We supply machine builders, who fit a handling robot into their own loading and transfer cells.
They want a floor-mounted six-axis industrial robot arm that arrives ready to bolt down and plug in.

1. Payload: 20 kg including the gripper, with its centre of mass up to 100 mm ahead of the tool face.
2. Reach: 1,723 mm from the first axis to the wrist centre.
3. Speed: at least 150°/s at base, shoulder and elbow, 300°/s in forearm roll and wrist bend, and 500°/s at the tool.
4. Travel: the base turns through at least 300° in all, and the wrist bends at least 110° each way.
5. Repeatability: within ±0.1 mm.
6. Mass: no more than 250 kg, for the builders' hoists.
7. Fit: our pedestals have four M16 anchors on a 260 mm square. Tools fit ISO 9409-1-50-4-M6.
8. Supply: our cabinet stands apart. It takes 380 V three-phase at about 4.5 kW, and holds six servo drives and the 24 V brake supply.
9. Power loss: the arm holds any posture with full payload, and knows its position at restart without homing.
10. End stops: on the first three axes they must stop the stretched, loaded arm from full speed. Parts spent in doing so may be replaced.
11. Gripper services: one 6 mm air line and 24 V signals, brought out at the elbow.
12. Surroundings: factory halls with dust and oil mist, and no washing down.
13. Volume and price: 800 a year, for the middle of the market. The maker is a machining and assembly shop. It can't pay for large permanent tools for the heavy parts, and its fitters work with a hoist and hand tools.

## Design

**From the payload back to the shoulder**

I start at the tool and work back, because every kilogram out there is paid for at the elbow and again at the shoulder. I put the tool face 125 mm ahead of the wrist centre, so the payload's centre is 225 mm from the wrist's bending axis: 20 × 9.81 × 0.225 = 44 N m, or about 46 with the wrist itself.

The reach divides into a 170 mm shoulder offset, a 780 mm lower arm, and a forearm that runs 760 mm forward from a point 140 mm above the elbow: 170 + 780 + √(140² + 760²) = 1,723 mm. The two long links are nearly equal, so the arm folds well.

At the elbow the payload's longest lever is √(140² + 985²) = 995 mm, which gives 195 N m. Forearm, wrist and housing add an estimated 100, so axis 3 must hold about 295 N m. At the shoulder the lever is 1,775 mm. The payload gives 348 N m and the links an estimated 600, so about 950 in all.

A balancer or a parallel link would relieve the shoulder, but either adds mass and sweeps the space behind the arm. By this estimate a 1,000 N m reducer just holds the load without one, so I keep a plain serial arm.

**Six drives**

Axes 1 to 3 get cycloidal reducers, whose own angular-contact bearings carry the links. Axes 4 to 6 get strain-wave units, which are short and light. All are bought, as are the servo motors with brakes and absolute encoders.

- **Axis 1.** A motor on the axis would be simplest, but the cables need that place. The 2 kW motor therefore stands 100 mm to the side and drives a hollow centre gear. The ratio is 78/22 × 36.75 = 130. At 6.4 N m, less a fifth for losses, it gives about 665 N m.
- **Axis 2.** A 3 kW motor lies on the axis and drives at 141 to 1: 9.55 × 141 × 0.8 = 1,080 N m, against 950 needed and 1,000 rated.
- **Axis 3.** A 1 kW motor at 145.6 to 1 gives about 370 N m. The reducer is rated 320, so it works at 92 %. The 1,000 N m size would cure that, but it weighs 7.6 kg more. At 780 mm that puts 58 N m on the shoulder, which has only 50 to spare. The thin margin stays open until the link masses are summed from the model.
- **Axis 4.** A 400 W motor drives a hollow unit through 35 and 61 teeth, 87 to 1 in all. Its crossed roller bearing may take 849 N m of tilt. I estimate 230 at rest and 655 when axis 3 gives its peak. The elbow's stop asks more, as shown below.
- **Axes 5 and 6.** Motors at the elbow would need nested shafts through axis 4, with more gears and bearings. I put both 400 W motors in the forearm and use toothed belts. At 1.7 kg each, 520 and 595 mm out, they cost axis 3 only 19 N m. The reducer of axis 5 is rated 63 N m for its 46. Axis 6 goes on through a pair of mitre gears. Its 25 N m would hold 20 kg 127 mm off the tool's axis.

**Castings: iron below the elbow, aluminium above**

At 800 a year, sand casting suits the big housings: patterns are affordable and the shapes are hollow. Base, turret and lower arm are ductile iron. The lower arm is a closed box about 104 by 136 mm with 11 mm walls, carried on one side. Even where a 36 mm cable hole cuts its back wall, its section modulus is roughly 110 cm³, so the drive's 2,500 N m peak makes about 23 MPa, and a crash on the shoulder's stop, at 7,600 N m, about 69. Tripled at the hole's edge, that is 207, under the 250 of common ductile iron. Stiffness decides, and aluminium would flex some 2.4 times as much in the same section. From the elbow outward weight decides, so elbow housing, forearm and wrist body are A356.

Both hubs of the lower arm are bored in one set-up, and both of the forearm's seats on axis 5 in one pass, since those bores set the alignment. Each reducer is centred by its pilot and clocked by one diamond pin a side. The gears made here are case-hardened 16MnCr5. The covers of elbow and forearm are moulded in PC-ABS, and one mould serves both sides of the forearm.

**Stopping 680 joules**

The stretched arm carries about 680 J at 170°/s. On axis 1 a dog on the turret's front bends a 22 mm pin of tough 42CrMo4. The pin yields at 22³/6 × 800 MPa = 1,420 N m, and 28° of bend takes 690 J. The dog meets it 66 mm above its seat with 22 kN. Ten joules to spare on an estimate is too little where people may stand beyond the stop. The pin must grow to 24 mm, which yields at 24³/6 × 800 MPa = 1,843 N m and takes 900 J over the same bend; dog and seat must then bear 28 kN. A thread under the pin lets a screw push the bent one out.

Axis 2 has polyurethane buffers of 50 by 63 mm. At 6 J/cm³ each takes 740 J at half height, against 690. With 7 % to spare on an estimate, they must grow too if the links prove heavier. Those of axis 3, 30 by 30 mm, take 127 J each at half height against 140, so they must squash further. A level forearm also falls as a buffer, 96 mm from the axis, gives 15 mm: 295 N m × 15/96 = 46 J more, or 186 in all. They must become 40 mm thick at the same length, for 226 J. The lugs on both sides have still to be worked out for that: they must make room for the buffers and bear 28 MPa × 1,257 mm² = 35 kN. At 96 mm that is 3.4 kN m, and some 655/800 of it, 2.8 kN m, tilts reducer 4's bearing, which may take 849 N m. It needs a stronger bearing or a softer stop. The wrist axes have only the controller's limits.

The hardest pull on the floor comes from the shoulder's buffer: 55 kN × 0.138 m = 7.6 kN m. If one diagonal pair of anchors took it all, that would be 7.6/0.368 = 21 kN, against a proof load of 91 for an M16 of class 8.8. The class of the pedestals' anchors must be asked.

**Leads that twist, and leads that bend**

Fifteen lines enter the base: twelve motor leads, air, signals and earth. They rise through a steel tube in axis 1 that keeps them out of the grease. They twist 175° over 640 mm, about 275° a metre, and the leads are rated for 360. At shoulder and elbow those that go on hang in outside loops, clipped at both ends. Routing inside those joints would need hollow reducers there too. Four leads go on through axis 4, at 325° a metre.

Two lithium cells in the base keep the encoders counting, and either can be changed while the other serves. Lip seals, O-rings and foam gaskets close the gear rooms and covers.

**Building and servicing it**

The base takes its cable tube, stop pin and reducer 1 from above, then centre gear and turret. Motor 1, reducer 2 and motor 2 follow, then the lower arm. The elbow is built on the bench and hoisted on. Reducer 4 is bolted to the forearm on the bench, and the pair is then fixed from the elbow's rear opening. The wrist goes into the fork, the mitre gears are shimmed, and harness, belts and covers finish the arm. Belts are reached by taking off a side cover, and their motors slide on slotted plates to set the tension.

**Check against the brief**

1. Payload: to be tested. At rest axis 3 works at 92 % of its rating and axis 2 at about 95 %. Both rest on estimated link masses, so it isn't shown that they suffice. I sum the masses before release and weigh the first links; if they are too heavy, they must be lightened. Of the reducers' bearings, I have checked the tilt only on axis 4; the rest must follow.
2. Reach: met, 1,723 mm.
3. Speed: 170, 165, 170, 360, 360 and 600°/s lie within the motors' top speeds; the closest is motor 3, at 4,125 of 4,500 rpm. Keeping them up with full payload is to be tested.
4. Travel: met, 350° and ±130°.
5. Repeatability: to be tested.
6. Mass: to be tested. I expect about 220 kg, from robots of this size, and weigh the first arm.
7. Fit: met at both ends, with four 18 mm holes on a 260 mm square and four M6 on a 50 mm circle.
8. Supply: the cabinet's drives must give the motors 3 × 220 V from its 380. The motors' ratings add up to 7.2 kW, so 4.5 kW suffices only if they don't all work hard together. To be tested on real cycles.
9. Power loss: met. The brakes hold 16 × 141 = 2,256 N m at the shoulder, 4 × 145.6 = 582 at the elbow and 1.3 × 80 = 104 at the wrist, against 950, 295 and 46 needed. Axis 4 has 1.3 × 87 = 113 for 46. The cells keep the position, each for 2.4 Ah / 0.3 mA = 8,000 hours.
10. End stops: missed on axis 3, whose buffers take only 127 of 186 J at half their height. By calculation the stops of axes 1 and 2 absorb the energy if the motors are off, with almost nothing to spare on axis 1 until it has the thicker pin, and too little on axis 2 to count as shown. Both are still to be tested. The cabinet's drives must cut a motor's torque and set its brake as soon as its axis overruns its range, or a raised arm could fall after the stop. The elbow stop's shock overloads reducer 4's bearing; what the other stops do to that bearing, and all three to the other reducers, must be worked out before release.
11. Gripper services: met, on the elbow's rear cover.
12. Dust and oil mist: to be tested. The outside loops are the exposed spot, and can snag, so the builders need a drawing of their sweep.
13. Volume: the processes suit 800 a year. Price: not costed.

Two more points stay open. The arm tilts reducer 1 with about 1,150 N m at rest, and with some 7,600 when it strikes a shoulder buffer. Both must be confirmed against its bearing's ratings. The lower arm's long shank is hard to feed in the mould, so the first casting is sectioned there.

The model that follows doesn't yet have these, and all hold up its release:

- the thicker stop pin of axis 1
- the thicker elbow buffers, with lugs to suit
- a stronger bearing in reducer 4, or a softer elbow stop

The drives' cut-off is set in the cabinet, and must be proved before an arm runs at full speed.

design.py (build123d, millimetres) builds the pieces and their assembly, and ends with product, the parts list, where each made piece names the folder of its shop programs. Its other words: bodies: what moves as one, the first standing still; joins: how the copies of a body hold; joints: a tree, each at 0 in the pose drawn; couples: gears, screws, belts and cables; cables: drawn only; order: each copy with the way it comes from, and how far; show: about six seconds of the product at work; stands: false if it is held, hung or bolted down; mounted: what a wall, door or bench holds; yearly: how many are made in a year; spec: the ratings, loads, sizes and flows of such a product; drives: what moves each axis; tools: tool points with their payload; tolerances: datums, sizes and fits that matter, by piece. Part 1 of 5:

FILE: design.py
"""Six-axis industrial robot arm, 20 kg payload, 1723 mm reach."""

import math
from bisect import bisect
from collections import namedtuple
from functools import cache
from itertools import accumulate
from types import SimpleNamespace as Sizes

from build123d import *


# ---------------------------------------------------------------- axes and links
SHOULDER_OFFSET, SHOULDER_HEIGHT = 170, 435
ARM_LENGTH, ELBOW_OFFSET, FOREARM_LENGTH, WRIST_LENGTH = 780, 140, 760, 125
ARM_LEAN, FOREARM_RISE = 24, 15
ARM_BACK, ARM_FORWARD, ELBOW_UP, ELBOW_DOWN = 65, 140, 165, 75  # ranges, from the lower arm upright and the forearm level

X, Y, Z = Vector(1, 0, 0), Vector(0, 1, 0), Vector(0, 0, 1)
# Each link has its own frame: x across the arm, -y forward, the origin on its axis.
ARM = Pos(0, -SHOULDER_OFFSET, SHOULDER_HEIGHT) * Rot(-ARM_LEAN, 0, 0)
ELBOW = ARM * Pos(0, 0, ARM_LENGTH) * Rot(ARM_LEAN - FOREARM_RISE, 0, 0)
FOREARM = ELBOW * Pos(0, 0, ELBOW_OFFSET)
WRIST = FOREARM * Pos(0, -FOREARM_LENGTH, 0)

# ---------------------------------------------------------------- shop standards
STOCK, DRAFT, LEAD_IN, GASKET = 3, 1.5, 0.6, 1  # on cast faces; degrees; chamfer of seats; gasket as squeezed
BREAK = 0.3  # milled and drilled edges of the links and the tool flange are broken by this much; it isn't drawn
SLIP, PRESS = 0.04, 0.02  # play of a pilot, taken off the shaft; interference of a pressed seat
PITCH = {3: 0.5, 4: 0.7, 5: 0.8, 6: 1.0, 8: 1.25, 10: 1.5, 12: 1.75}
TAP_DRILL = {3: 2.5, 4: 3.3, 5: 4.2, 6: 5.0, 8: 6.8, 10: 8.5, 12: 10.2}
CLEAR = {3: 3.4, 4: 4.5, 5: 5.5, 6: 6.6, 8: 9, 10: 11, 12: 13.5}
HEAD = {3: (5.5, 2.5), 4: (7, 3), 5: (8.5, 4), 6: (10, 5), 8: (13, 6), 10: (16, 8), 12: (18, 10)}  # ISO 4762: head, key
BUTTON = {3: (5.7, 1.65, 2), 4: (7.6, 2.2, 2.5), 5: (9.5, 2.75, 3)}  # ISO 7380: head, height, key
DRILL_POINT, BACKLASH = 140, 0.06
UP = (Align.CENTER, Align.CENTER, Align.MIN)
DOWN = (Align.CENTER, Align.CENTER, Align.MAX)


def on(origin, way, x=None):
    """A plane at origin that faces the given way."""
    return Plane(origin, x_dir=x or (Y if abs(way.X) > 0.5 else X), z_dir=way)


def polar(r, angle):
    return r * math.cos(math.radians(angle)), r * math.sin(math.radians(angle))


def ring(pcd, count, start=0.0, skip=()):
    return [polar(pcd / 2, start + 360 * k / count) for k in range(count) if k not in skip]


def corners(x, y):
    return [(x, y), (-x, y), (-x, -y), (x, -y)]


def turned(profile, at=Plane.XY):
    """A solid of revolution from corners (radius, height); a third number rounds that corner."""
    with BuildSketch() as half:
        Polygon(*[p[:2] for p in profile], align=None)
        for r, z, *blend in profile:
            if blend:
                fillet(half.vertices().sort_by_distance((r, z, 0))[0], blend[0])
    return Solid.revolve(Plane.XZ * half.face(), 360, Axis.Z).transform_shape(at.reverse_transform)


def rod(d, low, high, at=Plane.XY, centre=(0, 0)):
    return Solid.make_cylinder(d / 2, high - low, at.shift_origin(at.from_local_coords(centre)).offset(low))


def slab(width, height, radius, centre=(0, 0), angle=0):
    with BuildSketch() as outline:
        with Locations(Pos(*centre) * Rot(0, 0, angle)):
            RectangleRounded(width, height, radius)
    return outline.face()


def disc(d):
    return Face(Wire.make_circle(d / 2))


def hull(*circles):
    """The outline drawn tight round circles (x, y, radius), given anticlockwise."""
    ways = []
    for (x0, y0, r0), (x1, y1, r1) in zip(circles, circles[1:] + circles[:1]):
        ways.append(math.degrees(math.atan2(y1 - y0, x1 - x0) - math.acos((r0 - r1) / math.hypot(x1 - x0, y1 - y0))))
    spot = lambda c, a: Vector(c[0], c[1]) + Vector(*polar(c[2], a))
    edges = []
    for k, c in enumerate(circles):
        a, b = ways[k - 1], ways[k]
        edges.append(Edge.make_three_point_arc(spot(c, a), spot(c, a + (b - a) % 360 / 2), spot(c, b)))
        edges.append(Edge.make_line(spot(c, b), spot(circles[(k + 1) % len(circles)], b)))
    return Face(Wire(edges))


def drawn(outline, at, height, edge=0.0, draft=DRAFT):
    """An outline raised from a plane (sunk, if height is negative) with draft, its far edge rounded."""
    with BuildPart() as boss:
        extrude(outline if outline.normal_at().Z > 0 else -outline, abs(height), taper=draft)
        if edge:
            fillet(boss.faces().sort_by(Axis.Z)[-1].edges(), edge)
    solid = boss.solid() if height > 0 else boss.solid().mirror(Plane.XY)
    return solid.transform_shape(at.reverse_transform)


def parted(outline, at, below, above, edge=0.0):
    """An outline on the parting plane, drawn to both sides."""
    return [drawn(outline, at, -below, edge), drawn(outline, at, above, edge)]


def join(boss, blend):
    """Adds a boss or rib to the casting that is being built, and blends it in."""
    add(boss)
    fillet(edges(Select.NEW), blend)


def roof(face, pull, size):
    """What is taken off the stock on a face that stands along the pull, so that it has draft from the parting."""
    ridge, drop = STOCK + 1.5, size / 2 * math.tan(math.radians(DRAFT - 0.3))
    with BuildSketch(Plane(face.origin, x_dir=pull, z_dir=pull.cross(face.z_dir))) as gable:
        Polygon((-size / 2, ridge - drop), (0, ridge), (size / 2, ridge - drop), (size / 2, ridge + 3), (-size / 2, ridge + 3), align=None)
    return extrude(gable.sketch, size / 2, both=True, mode=Mode.PRIVATE)


# ---------------------------------------------------------------- sculpted bodies
def section(x, y0, y1, z0, z1, above, below, mid, slope):
    """The outline across X at x, widest at mid; above and below say how full it is: 2 an ellipse, 6 nearly square."""
    y, half, edges = (y0 + y1) / 2, (y1 - y0) / 2, []
    for high, power in ((z1 - mid, above), (z0 - mid, below)):
        lean = min(slope * abs(high), 0.6 * half)
        turns = [k * math.pi / 400 for k in range(401)]
        rise = [abs(math.sin(t)) ** (2 / power) if 0 < k < 400 else 0 for k, t in enumerate(turns)]
        fine = [Vector(x, y + (half - lean * r) * math.copysign(abs(math.cos(t)) ** (2 / power), math.cos(t)), mid + high * r) for t, r in zip(turns, rise)]
        run = [0, *accumulate((b - a).length for a, b in zip(fine, fine[1:]))]
        spots = [(bisect(run, s := run[-1] * k / 16) - 1, s) for k in range(1, 16)]
        points = [fine[0], *(fine[i] + (fine[i + 1] - fine[i]) * ((s - run[i]) / (run[i + 1] - run[i])) for i, s in spots), fine[-1]]
        ways = [Vector(0, -lean, way * high).normalized() * (run[-1] / 16) for way in (1, -1)]
        edges.append(Edge.make_spline(points, ways, parameters=list(range(17)), scale=False))
    return Wire(edges)


def even(rows, count):
    """Rows at even steps, on curves that pass through the given ones and never overshoot them."""
    steps = [math.hypot(b[0] - a[0], max(abs(v - u) for u, v in zip(a[1:5], b[1:5]))) for a, b in zip(rows, rows[1:])]
    rates = [[(v - u) / h for u, v in zip(a, b)] for a, b, h in zip(rows, rows[1:], steps)]
    slopes = [rates[0], *([2 * p * q / (p + q) if p * q > 0 else 0 for p, q in zip(a, b)] for a, b in zip(rates, rates[1:])), rates[-1]]
    out = []
    for i in range(count):
        s, k = i * sum(steps) / (count - 1), 0
        while k < len(steps) - 1 and s > steps[k]:
            s, k = s - steps[k], k + 1
        t, h = s / steps[k], steps[k]
        out.append([(1 + 2 * t) * (1 - t) ** 2 * a + t * (1 - t) ** 2 * h * p + t * t * (3 - 2 * t) * b + t * t * (t - 1) * h * q for a, b, p, q in zip(rows[k], rows[k + 1], slopes[k], slopes[k + 1])])
    return out


def body(rows, at, count, draft=DRAFT):
    """A smooth solid along the plane's X through rows (x, y0, y1, z0, z1, fullness above, fullness below, widest line)."""
    return Solid.make_loft([at * section(*row, math.tan(math.radians(draft))) for row in even(rows, count)])


# ---------------------------------------------------------------- machined features
# Each lies on a plane that faces the tool; depths are measured down from it, "over" up to where the cut starts.
Facing = namedtuple("Facing", "name on width height centre over", defaults=((0, 0), STOCK))  # a flat
Rim = namedtuple("Rim", "name on inner outer over", defaults=(STOCK,))  # a ring-shaped flat
Bore = namedtuple("Bore", "name on d depth cored fit over at", defaults=(0, False, 0, ((0, 0),)))  # cored: the hole that is there
Drilled = namedtuple("Drilled", "name on at d depth over fit", defaults=(0, False))  # fit: reamed
Spotted = namedtuple("Spotted", "name on at d over")  # a counterbore that ends on the plane
Tapped = namedtuple("Tapped", "name on at m depth through", defaults=(0,))  # through: thickness of the wall
Pocket = namedtuple("Pocket", "name on width height radius depth centre angle over", defaults=((0, 0), 0, 0))  # narrow, or round a cored hole
Notch = namedtuple("Notch", "name on angle root depth", defaults=(6,))  # a zero mark, cut into a rim from outside down to the root's radius
FACING_CORNER, RIM_OVERRUN, NOTCH_WIDTH, NOTCH_RUN = 25, 2, 4, 14
# One diamond pin clocks each side of each reducer. Its round half is pressed into the link; its head is relieved toward the pilot, and takes 0.15 of error in their distance.
DOWEL, DOWEL_PLAY, DOWEL_LAND = {8: 20, 6: 16, 4: 10}, 0.06, 0.2  # length by diameter; play of the head; its lands as a share of the diameter


def dowel_hole(face, d, point):
    return Drilled("dowel hole", face, [point], d - PRESS, DOWEL[d] / 2, fit=True)


def point_of(d):
    return d / 2 / math.tan(math.radians(DRILL_POINT / 2))


def tap_drill_depth(f):
    return f.through + 1 if f.through else f.depth + 3 * PITCH[f.m]


def before_reamer(f):
    """Diameter and depth of the drill."""
    return round(f.d - 0.2, 1) if f.d < 13 else round(f.d) - 0.5, f.depth + 0.6


def removed(f):
    """The metal that a feature takes away."""
    if isinstance(f, Facing):
        return [Solid.extrude(f.on * slab(f.width, f.height, FACING_CORNER, f.centre), f.on.z_dir * (f.over + RIM_OVERRUN))]
    if isinstance(f, Rim):
        return [turned([(f.inner / 2, 0), (f.outer / 2, 0), (f.outer / 2, f.over + RIM_OVERRUN), (f.inner / 2, f.over + RIM_OVERRUN)], f.on)]
    if isinstance(f, Pocket):
        return [Solid.extrude(f.on.offset(-f.depth) * slab(f.width, f.height, f.radius, f.centre, f.angle), f.on.z_dir * (f.depth + f.over))]
    if isinstance(f, Notch):
        slot = hull((*polar(f.root + NOTCH_WIDTH / 2, f.angle), NOTCH_WIDTH / 2), (*polar(f.root + NOTCH_RUN, f.angle), NOTCH_WIDTH / 2))
        return [Solid.extrude(f.on.offset(-f.depth) * slot, f.on.z_dir * (f.depth + STOCK))]
    if isinstance(f, Bore):
        r, c = f.d / 2, LEAD_IN if f.fit else 0
        profile = [(0, -f.depth), (r, -f.depth), *([(r, -c), (r + c, 0), (0, 0)] if c else [(r, f.over), (0, f.over)])]
    elif isinstance(f, Spotted):
        profile = [(0, 0), (f.d / 2, 0), (f.d / 2, f.over), (0, f.over)]
    elif isinstance(f, Drilled):
        core, deep = before_reamer(f) if f.fit else (f.d, f.depth)
        profile = [(0, -deep - point_of(core)), *[(core / 2, -deep), (core / 2, -f.depth)] * f.fit, (f.d / 2, -f.depth), (f.d / 2, f.over), (0, f.over)]
    else:
        core, deep, thread = TAP_DRILL[f.m], tap_drill_depth(f), f.through + 1 if f.through else f.depth
        profile = [(0, -deep - point_of(core)), (core / 2, -deep), *([(core / 2, -thread)] if thread < deep else []), (f.m / 2, -thread), (f.m / 2, 0), (0, 0)]
    cutter = turned(profile)
    return [cutter.moved(f.on.location * Pos(*p)) for p in f.at]


def machine(features):
    """Cuts the features into the part that is being built."""
    for f in features:
        add(removed(f), mode=Mode.SUBTRACT, clean=False)


def threads(features):
    return [{"male": False, "d": f.m, "pitch": PITCH[f.m], "from": f.on.from_local_coords(p), "to": f.on.from_local_coords((*p, -(f.through or f.depth)))}
            for f in features if isinstance(f, Tapped) for p in f.at]


def grease_port(face, reach, way=6):
    return [Tapped("grease plug", face, [(0, 0)], PLUG_M, PLUG_LENGTH + 2), Drilled("grease way", face, [(0, 0)], way, reach)]


def lifting_point(face, at, m, seat, depth, through=0):
    """A seat and a thread for a DIN 580 eye bolt."""
    return [Spotted("eye bolt seats", face, at, seat, STOCK + 1), Tapped("eye bolts", face, at, m, depth, through)]


def gear_outline(module, teeth, shift=0.0, backlash=BACKLASH):
    """Involute teeth at 20 degrees, one of them on +x."""
    pressure, pitch = math.radians(20), module * teeth / 2
    base, tip, root = pitch * math.cos(pressure), pitch + module * (1 + shift), pitch - module * (1.25 - shift)
    involute = lambda a: math.tan(a) - a
    thick = (module * (math.pi / 2 + 2 * shift * math.tan(pressure)) - backlash) / (2 * pitch)
    half = lambda r: math.degrees(thick + involute(pressure) - involute(math.acos(min(base / r, 1))))
    foot = max(base, root)
    flank = [foot, (foot + tip) / 2, tip]
    edges = []
    for k in range(teeth):
        a, b = 360 * k / teeth, 360 * (k + 1) / teeth
        for side in (-1, 1):
            edges.append(Edge.make_three_point_arc(*[polar(r, a + side * half(r)) for r in flank]))
            if foot > root:
                edges.append(Edge.make_line(polar(root, a + side * half(foot)), polar(foot, a + side * half(foot))))
        edges.append(Edge.make_three_point_arc(polar(tip, a - half(tip)), polar(tip, a), polar(tip, a + half(tip))))
        edges.append(Edge.make_three_point_arc(polar(root, a + half(foot)), polar(root, (a + b) / 2), polar(root, b - half(foot))))
    return Face(Wire(edges))


def teeth(g, low, high):
    """The toothed part of a gear."""
    return Solid.extrude(Pos(0, 0, low) * gear_outline(g.module, g.teeth, g.shift), Z * (high - low))


Gear = namedtuple("Gear", "module teeth shift", defaults=(0.0,))


def tip_radius(g):
    return g.module * (g.teeth / 2 + 1 + g.shift)


def centres(a, b):
    return a.module * (a.teeth + b.teeth) / 2


# ---------------------------------------------------------------- gearing
PINION_1, CENTRE_WHEEL = Gear(2, 22), Gear(2, 78)
SUN_1, PLANET_1 = Gear(1.5, 48), Gear(1.5, 33)
SUN_2, PLANET_2 = Gear(1, 18), Gear(1, 63)
SUN_3, PLANET_3 = Gear(1, 13, 0.3), Gear(1, 47, -0.3)
PINION_4, WHEEL_4 = Gear(1.25, 35), Gear(1.25, 61)

# Cycloidal reducers, each with its own output seal. Heights count from the carrier's mounting face; flange and planets are (from, to)
RV1 = Sizes(name="hollow cycloidal reducer size 100, 36.75 to 1, 980 N m, 254 across", pins=52, sun=SUN_1, planet=PLANET_1, carrier=160, length=68, bore=56,
            body=204, od=254, start=10, flange=(34, 56), planets=(70, 80), bearing=16, crank=20, case_m=10, case_holes=ring(228, 20, 45, skip=(8, 9, 11, 12, 13, 14, 16, 17, 18, 19)),
            out_m=12, out_holes=[polar(61, a + b) for a in (60, 180, 300) for b in (-20, 0, 20)], head_seat=52, face_ring=145,
            dowel=8, case_dowel=(114, 0), out_dowel=polar(61, 20), kg=(7.0, 4.8, 0.3, 1.2, 0.75))
RV2 = Sizes(name="cycloidal reducer size 100, 141 to 1, 1000 N m, 206 across", pins=40, sun=SUN_2, planet=PLANET_2, carrier=138, length=76, bore=26,
            body=164, od=206, start=5, flange=(32, 56), planets=(78, 90), bearing=12, crank=18, case_m=8, case_holes=ring(182, 16, 11.25), case_seat=32,
            out_m=10, out_holes=ring(116, 12, 15), out_depth=18, face_ring=80, dowel=8, case_dowel=(91, 0), out_dowel=(58, 0), kg=(4.4, 5.2, 0.45, 1.1, 0.4))
RV3 = Sizes(name="cycloidal reducer size 32, 145.6 to 1, 320 N m, 145 across", pins=40, sun=SUN_3, planet=PLANET_3, carrier=100, length=71, bore=22,
            body=116, od=145, start=6, flange=(6, 55), planets=(72, 82), bearing=8, crank=12, case_m=6, case_holes=ring(131, 12, 15), case_seat=37,
            out_m=8, out_holes=ring(82, 12, 15), out_depth=15, face_ring=56, dowel=6, case_dowel=(-65.5, 0), out_dowel=(41, 0), kg=(2.5, 2.2, 0.17, 0.45, 0.12))

# Strain wave units. Heights count from the housing's seat toward the output
# Unit 4 is held by its circular spline and turns its outer ring, so that both rings of screws are driven from behind.
SW4 = Sizes(name="strain wave reducer, short hollow unit 40, 50 to 1, 137 N m, tilting moment 849 N m, bore 46", ratio=50, body=140, span=(-7.5, 27.5), boss=84, race=(122, 46), m=6, depth=13,
            holes=ring(122, 16, -78.75, skip=(0, 1, 14, 15)), od=170, out_z=51, out_d=122, out_m=6, out_holes=ring(154, 12, 15), out_seat=35, case_ring=100, face_ring=130,
            shaft=60, bore=46, in_d=64, in_z=-13.5, in_m=4, in_depth=9, in_holes=ring(54, 6), dowel=4, case_dowel=(61, 0), out_dowel=(77, 0), grams=(2800, 2100, 500))
SW5 = Sizes(name="strain wave reducer, short unit 25 with input shaft, 80 to 1, 63 N m", ratio=80, od=110, flange=(-6, 0), m=4, holes=ring(102, 12, 15), body=90, span=(-9.5, 24),
            out_d=82, out_z=28, out_m=5, out_holes=ring(70, 8, 22.5, skip=(0, 7)), out_depth=15, shaft=20, bore=0, in_d=20, in_z=-10.5, in_holes=[],
            case_ring=91.5, face_ring=52, dowel=4, case_dowel=(-51, 0), out_dowel=(-35, 0), grams=(740, 710, 100))
SW6 = Sizes(name="strain wave reducer, short hollow unit 20 with flanged input, 50 to 1, 25 N m, bore 21", ratio=50, od=95, flange=(0, 8), m=3, holes=ring(84, 12, 15), body=74, span=(-25.5, 15),
            out_d=62, out_z=19, out_m=4, out_holes=ring(46, 8, 22.5), out_depth=11, shaft=26, bore=21, in_d=34, in_z=-31.5, in_m=3, in_depth=5.5, in_holes=ring(27.5, 6),
            case_ring=75.5, face_ring=32, dowel=4, case_dowel=(43, 0), out_dowel=(0, -25), grams=(900, 290, 85))
WAVE_CORD, WAVE_SPIGOT = 1.5, 3  # their O-rings; the depth of their outputs' pilots


def servo(watts, torque, brake, frame, seal=None, panel=0, **sizes):
    name = f"AC servo motor {watts} W, {torque} N m rated, 3000 rpm rated and {6000 if frame == 60 else 4500} at most, {frame} flange, with 24 V brake and 17-bit absolute encoder"
    return Sizes(name=name + ", oil seal on the shaft" * bool(seal), torque=torque, brake=brake, frame=frame, seal=seal, panel=panel, **sizes)


# Servo motors; the wrist motors are ordered with a short shaft. ends: how far behind the flange the stator, the brake and the encoder end. plugs: (distance, diameter, height)
BIG = dict(flange=14, pilot=110, pilot_h=6, pcd=145, m=8, shaft=22, shaft_l=55, key=(6, 28), tip_m=6, cap=104, rotor=74, panel=82)
SMALL = dict(flange=6, pilot=50, pilot_h=3, pcd=70, m=4, shaft=14, tip_m=4, cap=54, rotor=30)
MOTOR_1 = servo(2000, 6.4, 12, 130, ends=(130, 178, 214), plugs=((150, 30, 22), (200, 20, 42)), grams=(4300, 1900, 1400, 400), **BIG)
MOTOR_2 = servo(3000, 9.55, 16, 130, ends=(126, 166, 184), plugs=((72, 36, 38), (154, 20, 24)), grams=(5300, 2300, 1500, 300), **BIG)
MOTOR_3 = servo(1000, 3.18, 4, 80, flange=8, pilot=70, pilot_h=3, pcd=90, m=5, shaft=19, shaft_l=35, key=(6, 20), tip_m=5, cap=62, rotor=44,
                ends=(98, 128, 150), plugs=((92, 14, 14), (118, 12, 14)), grams=(2000, 800, 600, 150))
MOTOR_4 = servo(400, 1.27, 1.3, 60, seal=(17, 30, 5), shaft_l=30, key=(5, 16), ends=(78, 104, 122), plugs=((66, 14, 14), (94, 12, 14)), grams=(950, 350, 320, 80), **SMALL)
MOTOR_5 = servo(400, 1.27, 1.3, 60, shaft_l=15.5, key=(5, 10), ends=MOTOR_4.ends, plugs=MOTOR_4.plugs, grams=MOTOR_4.grams, **SMALL)

# Lip seals and ball bearings: bore, outside, width
SEAL_50, SEAL_40, SEAL_30, SEAL_17 = (50, 72, 8), (40, 62, 7), (30, 47, 7), (17, 30, 7)
GEAR_BEARING, WRIST_BEARING, SHAFT_BEARING = (60, 78, 10), (40, 52, 7), (15, 28, 7)
RING_FIT = 0.01  # inner rings are pressed on by this much, outer rings slide in with this much play
BONDED_SEAL_HEIGHT = 1
BONDED_SEALS = {"Bonded seal M6": (6.7, 11, BONDED_SEAL_HEIGHT), "Bonded seal M5": (5.7, 9, BONDED_SEAL_HEIGHT), "Bonded seal M10": (10.7, 16, 1.5)}
O_CORD, O_GROOVE = 2, (2.7, 1.55)  # O-rings, and their grooves' width and depth
PLUG_M, PLUG_LENGTH = 10, 10  # grease plugs

# The stops take the stretched arm with its payload at full speed, and are renewed after such a crash. They stand just beyond the ranges
# Axis 1, 680 J: a tough pin bends at 1420 N m through 28 degrees. The edge of the turret's dog meets it 66 above its seat: 22 kN, and 160 MPa in the dog.
# Axis 2, 690 J with the arm's fall, and axis 3, 140 J: polyurethane takes 6 J a cm3 at half its height and 28 MPa; that is 740 J at 55 kN and 127 J at 20 kN, and more beyond.
STOP_PIN, STOP_PIN_DEPTH, STOP_PIN_CONE = (22, 126), 44, (6, 32)  # diameter and length; its cone's end and length
Buffer = namedtuple("Buffer", "d length m stud")
BUFFER_2, BUFFER_3, OVERRUN = Buffer(50, 63, 10, 20), Buffer(30, 30, 8, 12), 1.5  # overrun: degrees from a range's end to its buffer

# ---------------------------------------------------------------- base
FOOT, FOOT_CORNER, FOOT_LOW, FOOT_TOP, FOOT_PAD = 320, 26, 8, 24, 56
ANCHORS, ANCHOR_HOLE, ANCHOR_SEAT, DOWELS = corners(130, 130), 18, 32, [(-146, 114), (146, -114)]
CONE_R, DRUM_R, CONE_TOP, BASE_TOP, BASE_WALL = 152, 128, 120, 197, 14
DECK_LOW, DECK_TOP, PILOT_DEPTH = 134, 166, 4  # reducer 1 stands on the deck
RIB_WIDTH, RIB_FOOT, RIB_TOP = 32, 169, 154
LUG_R, LUG_LENGTH, LUG_WIDTH, LUG_LOW, LUG_TOP = 167, 54, 32, 160, 186
MARK_ANGLE, MARK_WIDTH, MARK_PROUD = -57, 24, 6  # the zero-mark rib of axis 1
SIDE_BOX_X, SIDE_BOX_WIDTH, SIDE_BOX_TOP, SIDE_WINDOW = 163, 108, 116, (78, 74, 8, 66)  # window: width, height, corner, centre height
REAR_BOX_Y, REAR_BOX_WIDTH, REAR_BOX_TOP, REAR_WINDOW = 224, 176, 168, (140, 112, 10, 86)
CORNER_ANGLES, SIDE_BOX_DEPTH, REAR_BOX_DEPTH = (45, 135, 225, 315), 72, 150
STOP_1_R, STOP_1_SEAT, STOP_1_WELL = 156, 146, (60, 38)  # the stop pin stands behind the drum, in a well that gives it room to bend
STOP_1_BOSS = (50, 96, 90)  # under the roof: diameter at its lower end and at the roof's top, lower end
STOP_1_JACK = 12  # a thread under the pin vents its seat; a screw put in from the connector box pushes a bent pin out
LEDGE, FLOOR_RECESS = 5, (268, 278)  # the gaskets lie in recesses round the windows and the floor's opening
EYE_R, EYE_SEAT, MARK_1_ROOT = 153, LUG_TOP - 1.5, 128.5  # the lugs' threads, where an eye of 45 turns clear of the drum; the zero marks of axis 1
INLET_1_HEIGHT, INLET_1_R, INLET_1_BORE = 150, 42, 8  # grease goes in under reducer 1 and rises through it
TUBE_1_SEAT, TUBE_1_BORE, FLOOR_PLATE = 54, 44, 296
SIDE_FACE, REAR_FACE = on((SIDE_BOX_X, 0, SIDE_WINDOW[3]), X), on((0, REAR_BOX_Y, REAR_WINDOW[3]), Y, -X)
SIDE_SCREWS, REAR_SCREWS, FLOOR_SCREWS = corners(45, 43), corners(77, 66) + [(0, 66), (0, -66)], ring(287, 6)
DECK, UNDERSIDE = on((0, 0, DECK_TOP), Z), on((0, 0, FOOT_LOW), -Z)
STOP_1_FACE, INLET_1 = on((0, STOP_1_R, STOP_1_SEAT), Z), on((DRUM_R, 0, INLET_1_HEIGHT), X)


def round_window(window, grown):
    """Width, height and corner of an outline round a window."""
    return window[0] + 2 * grown, window[1] + 2 * grown, window[2] + grown


DOWEL_HOLES = Drilled("dowel holes", on((0, 0, 0), -Z), DOWELS, 10, FOOT_TOP + 3, fit=True)
BASE_CUTS = [
    Facing("pads", on((0, 0, 0), -Z), FOOT + 30, FOOT + 30),
    Rim("seat of the floor plate", UNDERSIDE, 250, FLOOR_PLATE + 4, 0.5),
    Rim("recess of the floor gasket", UNDERSIDE.offset(-GASKET), 240, FLOOR_RECESS[1], 0),
    Drilled("anchor holes", on((0, 0, 0), -Z), ANCHORS, ANCHOR_HOLE, FOOT_TOP + 1),
    DOWEL_HOLES,
    Tapped("floor plate screws", UNDERSIDE, FLOOR_SCREWS, 5, 10),
    Rim("deck", DECK.offset(PILOT_DEPTH), 0, RV1.carrier + 34),
    Bore("pilot of reducer 1", DECK.offset(PILOT_DEPTH), RV1.carrier, PILOT_DEPTH, TUBE_1_SEAT - 2 * STOCK, True),
    Bore("seat of the cable tube", DECK, TUBE_1_SEAT, DECK_TOP - DECK_LOW + 1, TUBE_1_SEAT - 2 * STOCK, True),
    Tapped("carrier screws", DECK, RV1.out_holes, RV1.out_m, 21),  # blind, as grease stands round them
    dowel_hole(DECK, RV1.dowel, RV1.out_dowel),
    Drilled("grease way", DECK, [(INLET_1_R, 0)], INLET_1_BORE, DECK_TOP - INLET_1_HEIGHT + 2),
    Spotted("seat of the stop", STOP_1_FACE, [(0, 0)], 32, STOCK + 1),
    Drilled("stop pin", STOP_1_FACE, [(0, 0)], STOP_PIN[0], STOP_PIN_DEPTH, fit=True),
    Tapped("jacking thread", STOP_1_FACE.offset(-STOP_PIN_DEPTH), [(0, 0)], STOP_1_JACK, 0, STOP_1_SEAT - STOP_PIN_DEPTH - STOP_1_BOSS[2]),
    *lifting_point(on((0, 0, EYE_SEAT), Z), [polar(EYE_R, a) for a in CORNER_ANGLES], 10, 25, 0, EYE_SEAT - LUG_LOW),
    Notch("zero mark of axis 1", on((0, 0, BASE_TOP), Z), MARK_ANGLE, MARK_1_ROOT, 8),
    Facing("battery box", SIDE_FACE, SIDE_BOX_WIDTH + 30, 150),
    Pocket("recess of the battery gasket", SIDE_FACE, *round_window(SIDE_WINDOW, LEDGE), GASKET),
    Tapped("battery cover screws", SIDE_FACE, SIDE_SCREWS, 5, 10),
    *grease_port(INLET_1, DRUM_R - INLET_1_R + 2, INLET_1_BORE),
    Facing("connector box", REAR_FACE, REAR_BOX_WIDTH + 30, 200),
    Pocket("recess of the connector gasket", REAR_FACE, *round_window(REAR_WINDOW, LEDGE), GASKET),
    Tapped("connector plate screws", REAR_FACE, REAR_SCREWS, 5, 10),
]
ANCHOR_SEATS = [Spotted("anchor seats", on((0, 0, FOOT_TOP - 2), Z), ANCHORS, ANCHOR_SEAT, 3)]
Mould = namedtuple("Mould", "outside cores")  # a casting is its outside less its cores; the cores run on into their prints


def poured(mould):
    with BuildPart() as casting:
        add(mould.outside)
        for core in mould.cores:
            add(core, mode=Mode.SUBTRACT)
    return casting.part


def rib(angle, width, depth, crest):
    """An upright rib on the base, through points (radius, height) of its crest."""
    sections = [Pos(0, 0, z) * slab(depth, width - 0.05 * (z - FOOT_TOP), 6, polar(r - depth / 2, angle), angle).outer_wire() for r, z in crest]
    return Solid.make_loft(sections, ruled=True)


@cache
def base_mould():
    level = Plane.XY.offset(FOOT_LOW)
    with BuildPart() as outside:
        add(drawn(slab(FOOT, FOOT, FOOT_CORNER), level, FOOT_TOP - FOOT_LOW, 4))
        pad = drawn(slab(FOOT_PAD, FOOT_PAD, 20), level, -FOOT_LOW - STOCK)
        add([pad.moved(Pos(*p)) for p in ANCHORS])
        well, floor = RV1.body / 2 + 5, DECK_TOP + PILOT_DEPTH + STOCK
        add(turned([(0, FOOT_LOW), (CONE_R + 3, FOOT_LOW), (CONE_R + 3, FOOT_TOP), (CONE_R, FOOT_TOP, 3), (DRUM_R, CONE_TOP, 60), (DRUM_R - 2, BASE_TOP, 2), (well + 1, BASE_TOP, 2), (well, floor - STOCK - 1, 3),
                    (RV1.carrier / 2 + 12, floor - STOCK - 1), (RV1.carrier / 2 + 10, floor), (0, floor)]))
        for angle in CORNER_ANGLES:
            join(rib(angle, RIB_WIDTH, 40, [(RIB_FOOT, FOOT_TOP - 2), (DRUM_R - 4, RIB_TOP)]), 2)
        for angle in CORNER_ANGLES:  # lugs for eye bolts and range limiters
            join(drawn(slab(LUG_LENGTH, LUG_WIDTH, 7, polar(LUG_R - LUG_LENGTH / 2, angle), angle), Plane.XY.offset(LUG_LOW), LUG_TOP - LUG_LOW, 3), 2)
        mark = DRUM_R + MARK_PROUD
        add(rib(MARK_ANGLE, MARK_WIDTH, 20, [(CONE_R + MARK_PROUD, FOOT_TOP - 2), (mark, CONE_TOP), (mark - 2, BASE_TOP - 1)]))
        join(drawn(slab(SIDE_BOX_DEPTH, SIDE_BOX_WIDTH, 6, (SIDE_BOX_X + STOCK + 2 - SIDE_BOX_DEPTH / 2, 0)), level, SIDE_BOX_TOP - FOOT_LOW, 3, 1.1), 3)
        join(drawn(slab(REAR_BOX_WIDTH, REAR_BOX_DEPTH, 7, (0, REAR_BOX_Y + STOCK + 2 - REAR_BOX_DEPTH / 2)), level, REAR_BOX_TOP - FOOT_LOW, 3, 1.1), 1.5)
        add(drawn(slab(*STOP_1_WELL, 18, (0, STOP_1_R)), Plane.XY.offset(REAR_BOX_TOP), STOP_1_SEAT + STOCK - REAR_BOX_TOP, 2), mode=Mode.SUBTRACT)
    with BuildPart() as room:
        add(turned([(0, -30), (CONE_R - BASE_WALL - 5, -30), (CONE_R - BASE_WALL - 3, FOOT_TOP + 4), (DRUM_R - BASE_WALL, CONE_TOP - 2), (DRUM_R - BASE_WALL - 1, DECK_LOW, 10),
                    (TUBE_1_SEAT / 2 - STOCK, DECK_LOW), (TUBE_1_SEAT / 2 - STOCK, BASE_TOP), (0, BASE_TOP)]))
        extrude(SIDE_FACE.offset(25) * slab(*SIDE_WINDOW[:3]), -100)
        extrude(REAR_FACE.offset(25) * slab(*REAR_WINDOW[:3]), -180)
        end, root, low = STOP_1_BOSS
        add(turned([(0, low), (end / 2, low, 6), (root / 2, REAR_BOX_TOP), (0, REAR_BOX_TOP)], on((0, STOP_1_R, 0), Z)), mode=Mode.SUBTRACT)
    return Mould(outside.part, [room.part])


def make_base():
    with BuildPart() as base:
        add(poured(base_mould()))
        machine(BASE_CUTS + ANCHOR_SEATS)
    return base.part


# ---------------------------------------------------------------- turret
TURRET_LOW, TURRET_TOP, CHAMBER_TOP = DECK_TOP + RV1.flange[1], 300, 286
MOTOR_1_X, MOTOR_1_SEAT, SCREW_SEAT_1 = centres(PINION_1, CENTRE_WHEEL), 318, 262
UPRIGHT_R, UPRIGHT_LEFT, UPRIGHT_RIGHT = 114, -52, (4, 72)  # right-hand face: at the top, at the foot
UPRIGHT_FOOT = ((-118, 258, 26), (-62, 280, 16))  # circles of its outline on the drum
CASE_2_SEAT, MOTOR_2_SEAT, MOTOR_2_BOSS = -66, 60, 134
SEAT_RIDGE, SEAT_RIDGES = (14, 12, 4), (-24, 24)  # two ridges on the front of motor 2's seat: depth, height and corner, and where they lie about axis 2
ARM_SEAT_2 = CASE_2_SEAT - RV2.flange[1]
DOG_WIDTH, DOG_SPAN, DOG_LOW, DOG_TOP = 30, (135, 177), 212, 300  # the stop dog of axis 1
DOG_WEDGE = (10, 40)  # its thickness at the lower edge, and the height over which it grows: the flanks lie against the pin's cone
# The upright's foot sweeps round to the drum: where across, and the circles of its outline there
UPRIGHT_SWEEP = ((-46, (-172, 292, 8), (-121, 249, 14), (-96, 292, 6)), (-62, (-133, 264, 6), (-113, 245, 8), (-92, 272, 5)), (-94, (-82, 247, 3), (-78, 242, 3), (-72, 249, 3)))
UPRIGHT_BACK, PINION_BULGE, GREASE_BOSS = -58, (104, 70, 273), (44, 32)  # where its rear edge is cut back; bulge: width, height, centre height
LIGHTENING = ((-202, 340, 13), (-146, 290, 13), (-140, 346, 13))  # a pocket in the upright's foot
TURRET_CORE_R, PINION_ROOM_R, PINION_ROOM_LOW = 25, 29, 247  # cored passages of tube and pinion
TUBE_PASSAGE, TUBE_PLUG_SPAN = 56, (314, 325)  # a rubber plug round the leads shuts the passage and keeps them in the middle of the tube
GREASE_1_PORTS = ((189, 264), (108, 283))  # angle and height: a sight plug, and the outlet, which keeps the grease over the wheel
STOP_2_R, STOP_2_KNOB, STOP_2_X, STOP_2_FACE = 138, 20, -88, 56  # the lower arm's knob: distance from the axis, half its thickness; the buffers' middle; the size of the faces that squeeze them
STOP_2_LUG, STOP_2_STROKE = STOP_2_X - STOP_2_FACE / 2, 16  # the lugs' end; degrees from first touch until a buffer is half as high, between parallel faces
# The buffers of axis 2: the end of the range, which way it runs, where its lug begins, and the lug's inner corners, behind the seat and across it
STOPS_2 = ((ARM_BACK, 1, 0, ((66, -40), (30, -41), (6, -34))), (-ARM_FORWARD, -1, -36, ((56, -20), (46, -42), (6, -34))))
EYE_2_FACE = on((-25, -SHOULDER_OFFSET, SHOULDER_HEIGHT + UPRIGHT_R - 3), Z)
SHOULDER = (-SHOULDER_OFFSET, SHOULDER_HEIGHT)
TURRET_UNDER, MOTOR_1_FACE = on((0, 0, TURRET_LOW), -Z), on((MOTOR_1_X, 0, MOTOR_1_SEAT), Z)
CASE_2_FACE, MOTOR_2_FACE = on((CASE_2_SEAT, *SHOULDER), -X), on((MOTOR_2_SEAT, *SHOULDER), X)
GREASE_1 = [on((*polar(DRUM_R, a), z), Vector(*polar(1, a)), Z) for a, z in GREASE_1_PORTS]
GREASE_2 = on((-36, -SHOULDER_OFFSET - UPRIGHT_R - 18, SHOULDER_HEIGHT), -Y)
GEAR_BEARING_LOW, GEAR_BEARING_HIGH = DECK_TOP + RV1.length - GEAR_BEARING[2] - 2, CHAMBER_TOP
BRACKET_1_TURN = 30  # toward the lower arm's side, so that the shoulder's loop hangs outside the circle of the stop pin
BRACKET_1_FACE, BRACKET_SCREWS = on((-24, 60, 334), Z, -Y.rotate(Axis.Z, BRACKET_1_TURN)), [(-12, 0), (12, 0)]


def stop_2(limit, way, start, inner):
    """The outline of a buffer's lug, which ends in the upright, and the buffer's seat on its drafted flank."""
    angle = 90 - limit - way * (OVERRUN + STOP_2_STROKE)
    along, across = Vector(*polar(1, angle - way * 90)), Vector(*polar(1, angle))
    seat = Vector(*SHOULDER) + across * STOP_2_R + along * (STOP_2_KNOB + BUFFER_2.length / 2)
    lean = math.tan(math.radians(DRAFT))
    root = seat - along * (start - STOP_2_X) * lean
    circles = [(*tuple(root + along * a + across * b)[:2], 6) for a, b in ((6, BUFFER_2.d / 2), (28, 16), *inner)]
    return hull(*circles[::-way]), on((STOP_2_X, seat.X, seat.Y), Vector(-lean, -along.X, -along.Y), Vector(0, across.X, across.Y))


def motor_seat(m, face, seal, wall, cored=0):
    """Pilot, seal seat, passage and screws of a motor whose pinion runs in a lip seal."""
    depth = m.pilot_h + 1
    return [Bore("motor pilot", face, m.pilot, depth, cored, True), Bore("seal seat", face.offset(-depth), seal[1], seal[2] + 2, cored, True),
            Bore("pinion passage", face.offset(-depth - seal[2] - 2), seal[0] + 6, wall, cored), Tapped("motor screws", face, ring(m.pcd, 4, 45), m.m, m.m + 5)]


TURRET_CUTS = [
    Rim("seat on reducer 1", TURRET_UNDER, RV1.body - 16, 2 * DRUM_R + 4, 4),
    Bore("pilot of reducer 1", TURRET_UNDER, RV1.body, 17, RV1.body - 2 * STOCK - 2, True),
    Rim("boss of the bearing", on((0, 0, GEAR_BEARING_HIGH), -Z), 40, 104),
    Bore("bearing seat", on((0, 0, GEAR_BEARING_HIGH), -Z), GEAR_BEARING[1] + RING_FIT, GEAR_BEARING[2] + 0.3, 50, True),
    Bore("seal seat", on((0, 0, GEAR_BEARING_HIGH + GEAR_BEARING[2] + 0.3), -Z), SEAL_50[1], 11, 50, True),
    Bore("tube passage", on((0, 0, GEAR_BEARING_HIGH + GEAR_BEARING[2] + 11.3), -Z), TUBE_PASSAGE, 18, 50),
    Facing("seat of motor 1", MOTOR_1_FACE, 144, 148, (2, 0), 4),
    *motor_seat(MOTOR_1, MOTOR_1_FACE, SEAL_50, 18, 50),
    Spotted("case screw wells", on((0, 0, SCREW_SEAT_1), Z), RV1.case_holes, 17.5, BRACKET_1_FACE.origin.Z + STOCK + 1 - SCREW_SEAT_1),
    Drilled("case screws", TURRET_UNDER, [(x, -y) for x, y in RV1.case_holes], CLEAR[RV1.case_m], SCREW_SEAT_1 - TURRET_LOW + 1),
    dowel_hole(TURRET_UNDER, RV1.dowel, RV1.case_dowel),
    Notch("zero mark of axis 1", TURRET_UNDER, -MARK_ANGLE, MARK_1_ROOT, 9),
    *lifting_point(EYE_2_FACE, [(0, 0)], 12, 30, 21),
    Spotted("seat of the bracket", BRACKET_1_FACE, [(0, 0)], 50, STOCK + 2),
    Tapped("bracket screws", BRACKET_1_FACE, BRACKET_SCREWS, 5, 10),
    Rim("seat of reducer 2", CASE_2_FACE, RV2.body - 16, RV2.od + 10, CASE_2_SEAT - STOP_2_LUG),
    Bore("pilot of reducer 2", CASE_2_FACE, RV2.body, 22, RV2.body - 2 * STOCK - 4, True),
    Tapped("case screws", CASE_2_FACE, RV2.case_holes, RV2.case_m, 18),
    dowel_hole(CASE_2_FACE, RV2.dowel, RV2.case_dowel),
    Notch("zero mark of axis 2", CASE_2_FACE, 180, RV2.od / 2 - 5),
    Facing("seat of motor 2", MOTOR_2_FACE, 150, 150),
    *motor_seat(MOTOR_2, MOTOR_2_FACE, SEAL_40, 12, 40),
]
BUFFER_2_SEATS = [stop_2(*stop)[1] for stop in STOPS_2]
TURRET_PORTS = [*grease_port(GREASE_1[0], 48), *grease_port(GREASE_1[1], 48), *grease_port(GREASE_2, 60), *[Tapped("buffer", seat, [(0, 0)], BUFFER_2.m, BUFFER_2.stud + 2) for seat in BUFFER_2_SEATS]]


@cache
def turret_mould():
    side = Plane.YZ  # the parting
    low = TURRET_LOW - STOCK
    ring_2 = lambda r: Face(Wire.make_circle(r)).moved(Pos(*SHOULDER))
    with BuildPart() as outside:
        add(rod(2 * DRUM_R, low - 4, TURRET_TOP + 6))
        add(Part() + parted(slab(2 * DRUM_R + 40, TURRET_TOP + 6 - low, 10, (0, (TURRET_TOP + 2 + low) / 2)), side, DRUM_R + 10, DRUM_R + 10), mode=Mode.INTERSECT)  # draft above and below
        fillet([e for e in outside.edges().filter_by(GeomType.ELLIPSE) if e.center().Z > TURRET_TOP - 10], 9)
        outline = hull((*SHOULDER, UPRIGHT_R), *UPRIGHT_FOOT)
        add(drawn(outline, side, UPRIGHT_LEFT, 4))
        with BuildPart():  # the upright thickens toward its foot, and stands back from motor 1
            add(drawn(outline, side, UPRIGHT_RIGHT[1] + 20))
            rise = SHOULDER_HEIGHT + UPRIGHT_R - TURRET_TOP
            split(bisect_by=on((UPRIGHT_RIGHT[1], 0, TURRET_TOP), Vector(rise, 0, UPRIGHT_RIGHT[1] - UPRIGHT_RIGHT[0]), Y), keep=Keep.BOTTOM)
            split(bisect_by=on((UPRIGHT_RIGHT[0], UPRIGHT_BACK, 0), Vector(1, 1, 0), Z), keep=Keep.BOTTOM)
            fillet(faces().filter_by(lambda f: f.normal_at().X > 0.6).edges().filter_by(lambda e: e.bounding_box().min.X > 3.5), 3)
        join(drawn(ring_2(RV2.od / 2 - 1), side, CASE_2_SEAT - STOCK), 4)
        join(drawn(slab(MOTOR_2_BOSS + 3, MOTOR_2_BOSS + 3, 14, SHOULDER), side, MOTOR_2_SEAT + STOCK), 6)
        add([drawn(slab(*SEAT_RIDGE, (SHOULDER[0] - MOTOR_2_BOSS / 2, SHOULDER[1] + z)), side, MOTOR_2_SEAT - 1, 2) for z in SEAT_RIDGES])
        pad_end = MOTOR_1_X + MOTOR_1.frame / 2 + 1
        add(drawn(slab(MOTOR_1.frame + 8, 28, 8, (0, MOTOR_1_SEAT + STOCK + 2 - 14)), side, pad_end, 3, 1.1))
        add(drawn(slab(130, 40, 8, (10, MOTOR_1_SEAT + STOCK + 2 - 20)), side, -48, 5))
        join(drawn(slab(*PINION_BULGE[:2], 30, (0, PINION_BULGE[2])), side, MOTOR_1_X + 42, 14), 3)  # round the pinion
        add(drawn(slab(50, 48, 6, (BRACKET_1_FACE.origin.Y - 2, BRACKET_1_FACE.origin.Z + STOCK - 24)), side, -42, 3))  # pad of the cable bracket
        (near, far), (edge, height) = DOG_SPAN, DOG_WEDGE
        with BuildPart():  # stop dog
            outline = hull((4 - far, DOG_LOW + 4, 4), (-4 - near, DOG_LOW + 4, 4), (4 - DRUM_R, TURRET_LOW + 10, 4), (4 - DRUM_R, DOG_TOP - 4, 4), (4 - far, DOG_TOP - 4, 4))
            add(parted(outline, side, DOG_WIDTH / 2, DOG_WIDTH / 2, 2))
            for way in (-1, 1):
                split(bisect_by=on((way * edge / 2, 0, DOG_LOW), Vector(way * height, 0, (edge - DOG_WIDTH) / 2), Y), keep=Keep.BOTTOM)
        add(Solid.make_loft([(side.offset(x) * hull(*circles)).outer_wire() for x, *circles in UPRIGHT_SWEEP]))
        add(drawn(slab(22, 26, 3, (-106, TURRET_LOW + 14)), side, 75, 2))  # the zero mark's rib
        for stop in STOPS_2:
            add(drawn(stop_2(*stop)[0], side.offset(stop[2]), STOP_2_LUG - stop[2], 2))
        join(drawn(slab(*GREASE_BOSS, 13, (SHOULDER[0] - UPRIGHT_R + 4, SHOULDER[1])), side, UPRIGHT_LEFT - 4, 4), 1.5)  # grease boss
        add(drawn(hull(*LIGHTENING), side.offset(95), -93, 5, 1.2), mode=Mode.SUBTRACT)
    with BuildPart() as gear_room:
        pilot, wheel, above = RV1.body / 2 - STOCK - 1, tip_radius(CENTRE_WHEEL) + 4, MOTOR_1_SEAT + 25
        add(turned([(0, low - 35), (pilot, low - 35), (pilot, TURRET_LOW + 18), (wheel + 6, TURRET_LOW + 28), (wheel, CHAMBER_TOP + 1, 3), (50, CHAMBER_TOP + 1), (48, CHAMBER_TOP - 2),
                    (TURRET_CORE_R, CHAMBER_TOP - 2), (TURRET_CORE_R, above), (0, above)]))
        add(turned([(0, PINION_ROOM_LOW), (PINION_ROOM_R, PINION_ROOM_LOW, 5), (PINION_ROOM_R, CHAMBER_TOP + 2), (TURRET_CORE_R, CHAMBER_TOP + 6), (TURRET_CORE_R, above), (0, above)],
                   on((MOTOR_1_X, 0, 0), Z)))
    chamber = RV2.body / 2 - STOCK - 2
    shoulder_room = turned([(0, 25), (chamber, 25), (chamber, -56, 8), (54, -56), (52, -100, 8), (20, -100), (20, -150), (0, -150)], CASE_2_FACE)
    return Mould(outside.part, [gear_room.part, shoulder_room])


def make_turret():
    with BuildPart() as turret:
        add(poured(turret_mould()))
        machine(TURRET_CUTS + TURRET_PORTS)
    return turret.part


# ---------------------------------------------------------------- lower arm
HUB_2_R, HUB_2_EDGE, HUB_3_R, HUB_3_EDGE = 104, -92, 78, -143
ARM_SEAT_3, FLOOR_2, FLOOR_3, ARM_WALL = -147, -142, -165, 11
POCKET_2_R, TEARDROP, POCKET_3_R = 84, (142, 18), 62  # teardrop: distance and radius of its tip
# distance from axis 2, outer face, inner face, half the depth
ARM_SHANK = [(40, -236, -134, 101), (130, -254, -143, 85), (250, -266, -155, 73), (380, -267, -163, 68), (500, -258, -162, 66), (620, -240, -153, 68), (730, -219, -146, 76)]
ARM_TIPS, ARM_FULL = (-206, -188), 4.6  # outer face at both ends; fullness of the section
HUB_2_FACES, HUB_3_FACES = (-228, -132), (-207, -146)  # outer and inner face of the shank beside each axis
ARM_ROOM_ENDS = ((68, -241, -137, 95), (726, -219, -147, 75))  # where the hollow begins and ends
# The hollow runs round the walls of both pockets, so that no heavy corner stays beside them: circles of the one's outline, radius of the other
POCKET_2_WALL, POCKET_3_WALL = ((0, 0, 96), (84, -50, 12), (84, 50, 12)), 74
ARM_VENT, TEARDROP_FLOOR = (-186, 26), -222  # vent into the elbow pocket: across, diameter
KNOB_ROOT, KNOB_WEB, ARM_LUG_3 = -180, -100, (96, 22, -122)  # where the knob of axis 2 begins, and its web to the hub ends; the lug of axis 3: distance from the axis, radius, inner end
STOP_3_X, STOP_3_TAB = -102, (36, 28)  # the middle of the buffers of axis 3; the width and thickness of the tab that carries them
ARM_PORT = (684, 22)  # the small hole under the elbow pocket: distance, diameter
CABLE_HOLES, CABLE_HOLE_X, CABLE_HOLE = (262, 550), -206, (36, 84)
BRACKET_AT = ((-230, 100, 148), (-214, 88, 672))  # the harness brackets behind the arm
EARTH_BOSS = on((-244, 79, 300), Y, -X)  # behind the arm

ALONG_ARM = Plane((0, 0, 0), x_dir=Z, z_dir=Y)
ARM_FACE_2, ARM_FACE_3 = on((ARM_SEAT_2, 0, 0), X), on((ARM_SEAT_3, 0, ARM_LENGTH), X)
POCKET_2, POCKET_3 = on((FLOOR_2, 0, 0), -X), on((FLOOR_3, 0, ARM_LENGTH), -X)
BRACKET_FACES = [on(p, Y, Z) for p in BRACKET_AT]
BUFFER_3_SEATS = [on((STOP_3_X, way * STOP_3_TAB[1] / 2, ARM_LENGTH - ARM_LUG_3[0]), Y * way) for way in (1, -1)]
MARK_3_ROOT = RV3.od / 2 - 3
ARM_CUTS = [
    Rim("edge of the shoulder hub", on((HUB_2_EDGE, 0, 0), X), 150, 2 * HUB_2_R + 8),
    Bore("room for the case screws", on((HUB_2_EDGE, 0, 0), X), 198, 10, 160),
    Bore("room for the case", on((HUB_2_EDGE - 10, 0, 0), X), RV2.body + 4, 16),
    Bore("pilot of reducer 2", ARM_FACE_2.offset(PILOT_DEPTH), RV2.carrier, PILOT_DEPTH, 0, True),
    Rim("face of the elbow hub", on((HUB_3_EDGE, 0, ARM_LENGTH), X), 0, RV3.od + 3, 5),
    Bore("pilot of reducer 3", ARM_FACE_3.offset(PILOT_DEPTH), RV3.carrier, PILOT_DEPTH, 0, True),
    dowel_hole(ARM_FACE_2, RV2.dowel, RV2.out_dowel),
    dowel_hole(ARM_FACE_3, RV3.dowel, RV3.out_dowel),
    Notch("zero mark of axis 2", on((HUB_2_EDGE, 0, 0), X), 180, HUB_2_R - 3),
    Notch("zero mark of axis 3", on((HUB_3_EDGE, 0, ARM_LENGTH), X), 0, MARK_3_ROOT),
    Drilled("carrier screws", ARM_FACE_2, RV2.out_holes, CLEAR[RV2.out_m], ARM_SEAT_2 - FLOOR_2 + STOCK + 1),
    Drilled("carrier screws", ARM_FACE_3, RV3.out_holes, CLEAR[RV3.out_m], ARM_SEAT_3 - FLOOR_3 + STOCK + 1),
    Tapped("grease plug", ARM_FACE_2, [(0, 0)], PLUG_M, 0, ARM_SEAT_2 - FLOOR_2 + STOCK),
    Tapped("grease plug", ARM_FACE_3, [(0, 0)], PLUG_M, 0, ARM_SEAT_3 - FLOOR_3 + STOCK),
    Bore("floor of the shoulder pocket", POCKET_2.offset(STOCK), RV2.carrier + 4, STOCK, 0, False, 1),
    Bore("floor of the elbow pocket", POCKET_3.offset(STOCK), RV3.carrier + 2, STOCK, 0, False, 1),
]
ARM_BRACKET_HOLES = [*[Tapped("bracket screws", face, BRACKET_SCREWS, 5, 10) for face in BRACKET_FACES], Tapped("earth screw", EARTH_BOSS, [(0, 0)], 6, 11),
                     Tapped("buffers", BUFFER_3_SEATS[0], [(0, 0)], BUFFER_3.m, 0, STOP_3_TAB[1])]


def arm_rows(shank, wall=0, full=ARM_FULL):
    return [(s, outer + wall, inner - wall, wall - half, half - wall, full, full, 0) for s, outer, inner, half in shank]


def round_end(centre, r, way, outer, inner, tip):
    """Rows of a hub's rounded end, over which the outer face runs from outer to tip."""
    angles = (84, 76, 66, 54, 40, 24, 8)
    rows = [(centre + way * r * math.sin(math.radians(a)), outer + (tip - outer) * math.sin(math.radians(a)), inner, r * math.cos(math.radians(a))) for a in angles]
    return rows if way < 0 else rows[::-1]


def knob_outline():
    """Along the arm and across it: the flat that covers a buffer, and its web."""
    hub, inner, outer, end = HUB_2_R - 12, STOP_2_R - STOP_2_FACE / 2, STOP_2_R + STOP_2_FACE / 2, STOP_2_X + STOP_2_FACE / 2
    with BuildSketch() as knob:
        Polygon((hub, KNOB_ROOT), (outer, KNOB_ROOT), (outer, end), (inner, end), (inner, KNOB_WEB), (hub, KNOB_WEB), align=None)
        fillet(knob.vertices().group_by(Axis.Y)[-1], 22)
        fillet(knob.vertices().sort_by_distance((inner, KNOB_WEB))[0], 2)
    return knob.face()


@cache
def lower_arm_mould():
    side = on((0, 0, 0), Y, Z)  # the parting: along the arm, across it
    shank = round_end(0, HUB_2_R + 4, -1, *HUB_2_FACES, ARM_TIPS[0]) + ARM_SHANK + round_end(ARM_LENGTH, HUB_3_R + 1, 1, *HUB_3_FACES, ARM_TIPS[1])
    with BuildPart() as outside:
        add(body(arm_rows(shank), ALONG_ARM, 48, 2.5))
        join(turned([(0, -185), (HUB_2_R - 1, -185), (HUB_2_R, HUB_2_EDGE + 2 * STOCK), (0, HUB_2_EDGE + 2 * STOCK)], on((0, 0, 0), X)) - roof(on((HUB_2_EDGE, 0, 0), X), Y, 2 * HUB_2_R + 4), 8)
        join(rod(RV3.od, -175, HUB_3_EDGE + 2 * STOCK, on((0, 0, ARM_LENGTH), X)) - roof(on((HUB_3_EDGE, 0, ARM_LENGTH), X), Y, RV3.od + 4), 3)
        join(parted(knob_outline(), side, STOP_2_KNOB, STOP_2_KNOB, 3), 4)
        r, size, end = ARM_LUG_3
        join(turned([(0, -175), (size + 1, -175), (size, end, 3), (0, end + 1)], on((0, 0, ARM_LENGTH - r - 3), X)), 2)
        add(parted(slab(STOP_3_TAB[0], 2 * BUFFER_3.d, 12, (ARM_LENGTH - r, STOP_3_X - BUFFER_3.d / 2 + 1)), side, STOP_3_TAB[1] / 2, STOP_3_TAB[1] / 2, 1))
        for x, y, z in BRACKET_AT:
            join(drawn(slab(48, 28, 9, (z, x)), side, y), 4)
        add(turned([(0, -24), (11, -24), (9, 0, 1), (0, 0)], EARTH_BOSS))
    with BuildPart() as room:
        hollow = [ARM_ROOM_ENDS[0], *ARM_SHANK[1:-1], ARM_ROOM_ENDS[1]]
        add(body(arm_rows(hollow, ARM_WALL, 4), ALONG_ARM, 20, 0))
        extrude(on(POCKET_2.origin, -X, Z) * hull(*POCKET_2_WALL), 110, mode=Mode.SUBTRACT)
        add(rod(2 * POCKET_3_WALL, -15, 60, POCKET_3), mode=Mode.SUBTRACT)
        with BuildPart(mode=Mode.ADD):
            add(turned([(0, STOCK), (POCKET_2_R - 3, STOCK, 6), (POCKET_2_R, 50), (POCKET_2_R, 150), (0, 150)], POCKET_2))
        extrude(on((TEARDROP_FLOOR, 0, 0), -X, Z) * hull((0, 0, POCKET_2_R - 1), (TEARDROP[0], 0, TEARDROP[1])), 68)
        add(turned([(0, STOCK), (POCKET_3_R - 2, STOCK, 5), (POCKET_3_R, 85), (0, 85)], POCKET_3))
        add(rod(ARM_VENT[1], POCKET_3_R - 12, POCKET_3_WALL + 10, on((ARM_VENT[0], 0, ARM_LENGTH), -Z)))
        add(rod(ARM_PORT[1], 200, 260, on((0, 0, ARM_PORT[0]), -X)))
        for z in CABLE_HOLES:
            extrude(side * slab(CABLE_HOLE[1], CABLE_HOLE[0], 17, (z, CABLE_HOLE_X)), 105)
    recess = turned([(0, STOCK), (RV2.body / 2 - 3, STOCK, 3), (RV2.body / 2 - 2, 50), (0, 50)], ARM_FACE_2.offset(PILOT_DEPTH))
    return Mould(outside.part, [room.part, recess])


def make_lower_arm():
    with BuildPart() as arm:
        add(poured(lower_arm_mould()))
        machine(ARM_CUTS + ARM_BRACKET_HOLES)
    return arm.part


# ---------------------------------------------------------------- elbow
BARREL_R, BARREL_END, BARREL_BORE = 72, 50, 120
CASE_3_SEAT, MOTOR_3_SEAT = ARM_SEAT_3 + RV3.flange[1], -7
SW4_SEAT, ELBOW_FRONT, ELBOW_REAR, MOTOR_4_SEAT = -92, -119, 74, -48
MOTOR_4_Z = ELBOW_OFFSET - centres(PINION_4, WHEEL_4)
# distance forward, half the width, bottom, top, fullness above and below
ELBOW_ROWS = [(0, 86, 8, 233, 2.8, 2.2), (55, 84.5, 16, 230, 2.5, 2.1), (92, 83.6, 30, 226, 2.2, 2), (112, 83.1, 50, 224.4, 2, 2), (122, 82.8, 56, 223.6, 2, 2)]
ELBOW_BACK = (-ELBOW_REAR - STOCK, 78, 22, 224, 2.8, 2.4)
ELBOW_LUG_X, ELBOW_LUG_FLOOR = -116, -85  # the stop lugs of axis 3: their end, and how far in their faces are milled
ELBOW_KNOB, ELBOW_LUG = (101, 76, 42, 58), (32, 84, 36, 124)  # middle height, width, height, reach forward; the lower lug stops the forearm's fall
ELBOW_PAD, ELBOW_PAD_AT, ELBOW_PAD_HOLES = (24, 74), (80, 150), [(y, -z) for y in (-14, -44) for z in (142, 174)]  # pad for the user's equipment
ELBOW_PAD_FACE = on((-89.5, 0, 0), -X)
MOTOR_4_ROOM, LEAD_WAY = ((-23, 63, 17), (23, 63, 17), (0, ELBOW_OFFSET, 68.5)), ((38, 18, 16), (42, 90, 14), (16, 60, 14))  # circles of their outlines
GEAR_4_ROOM, GEAR_4_MOUTH, SUN_3_ROOM = (-86, -61), 88, -56  # from and to along axis 4; its bored opening; floor of the planets' room
FORWARD = Plane((0, 0, 0), x_dir=-Y, z_dir=Z)
CASE_3_FACE, MOTOR_3_FACE, BARREL_FACE = on((CASE_3_SEAT, 0, 0), -X), on((MOTOR_3_SEAT, 0, 0), X), on((BARREL_END, 0, 0), X)
SW4_FACE, MOTOR_4_FACE, ELBOW_REAR_FACE = on((0, SW4_SEAT, ELBOW_OFFSET), -Y), on((0, MOTOR_4_SEAT, MOTOR_4_Z), Y, -X), on((0, ELBOW_REAR, 0), Y, -X)
TUBE_4_FACE = on((0, MOTOR_4_SEAT, ELBOW_OFFSET), Y, -X)
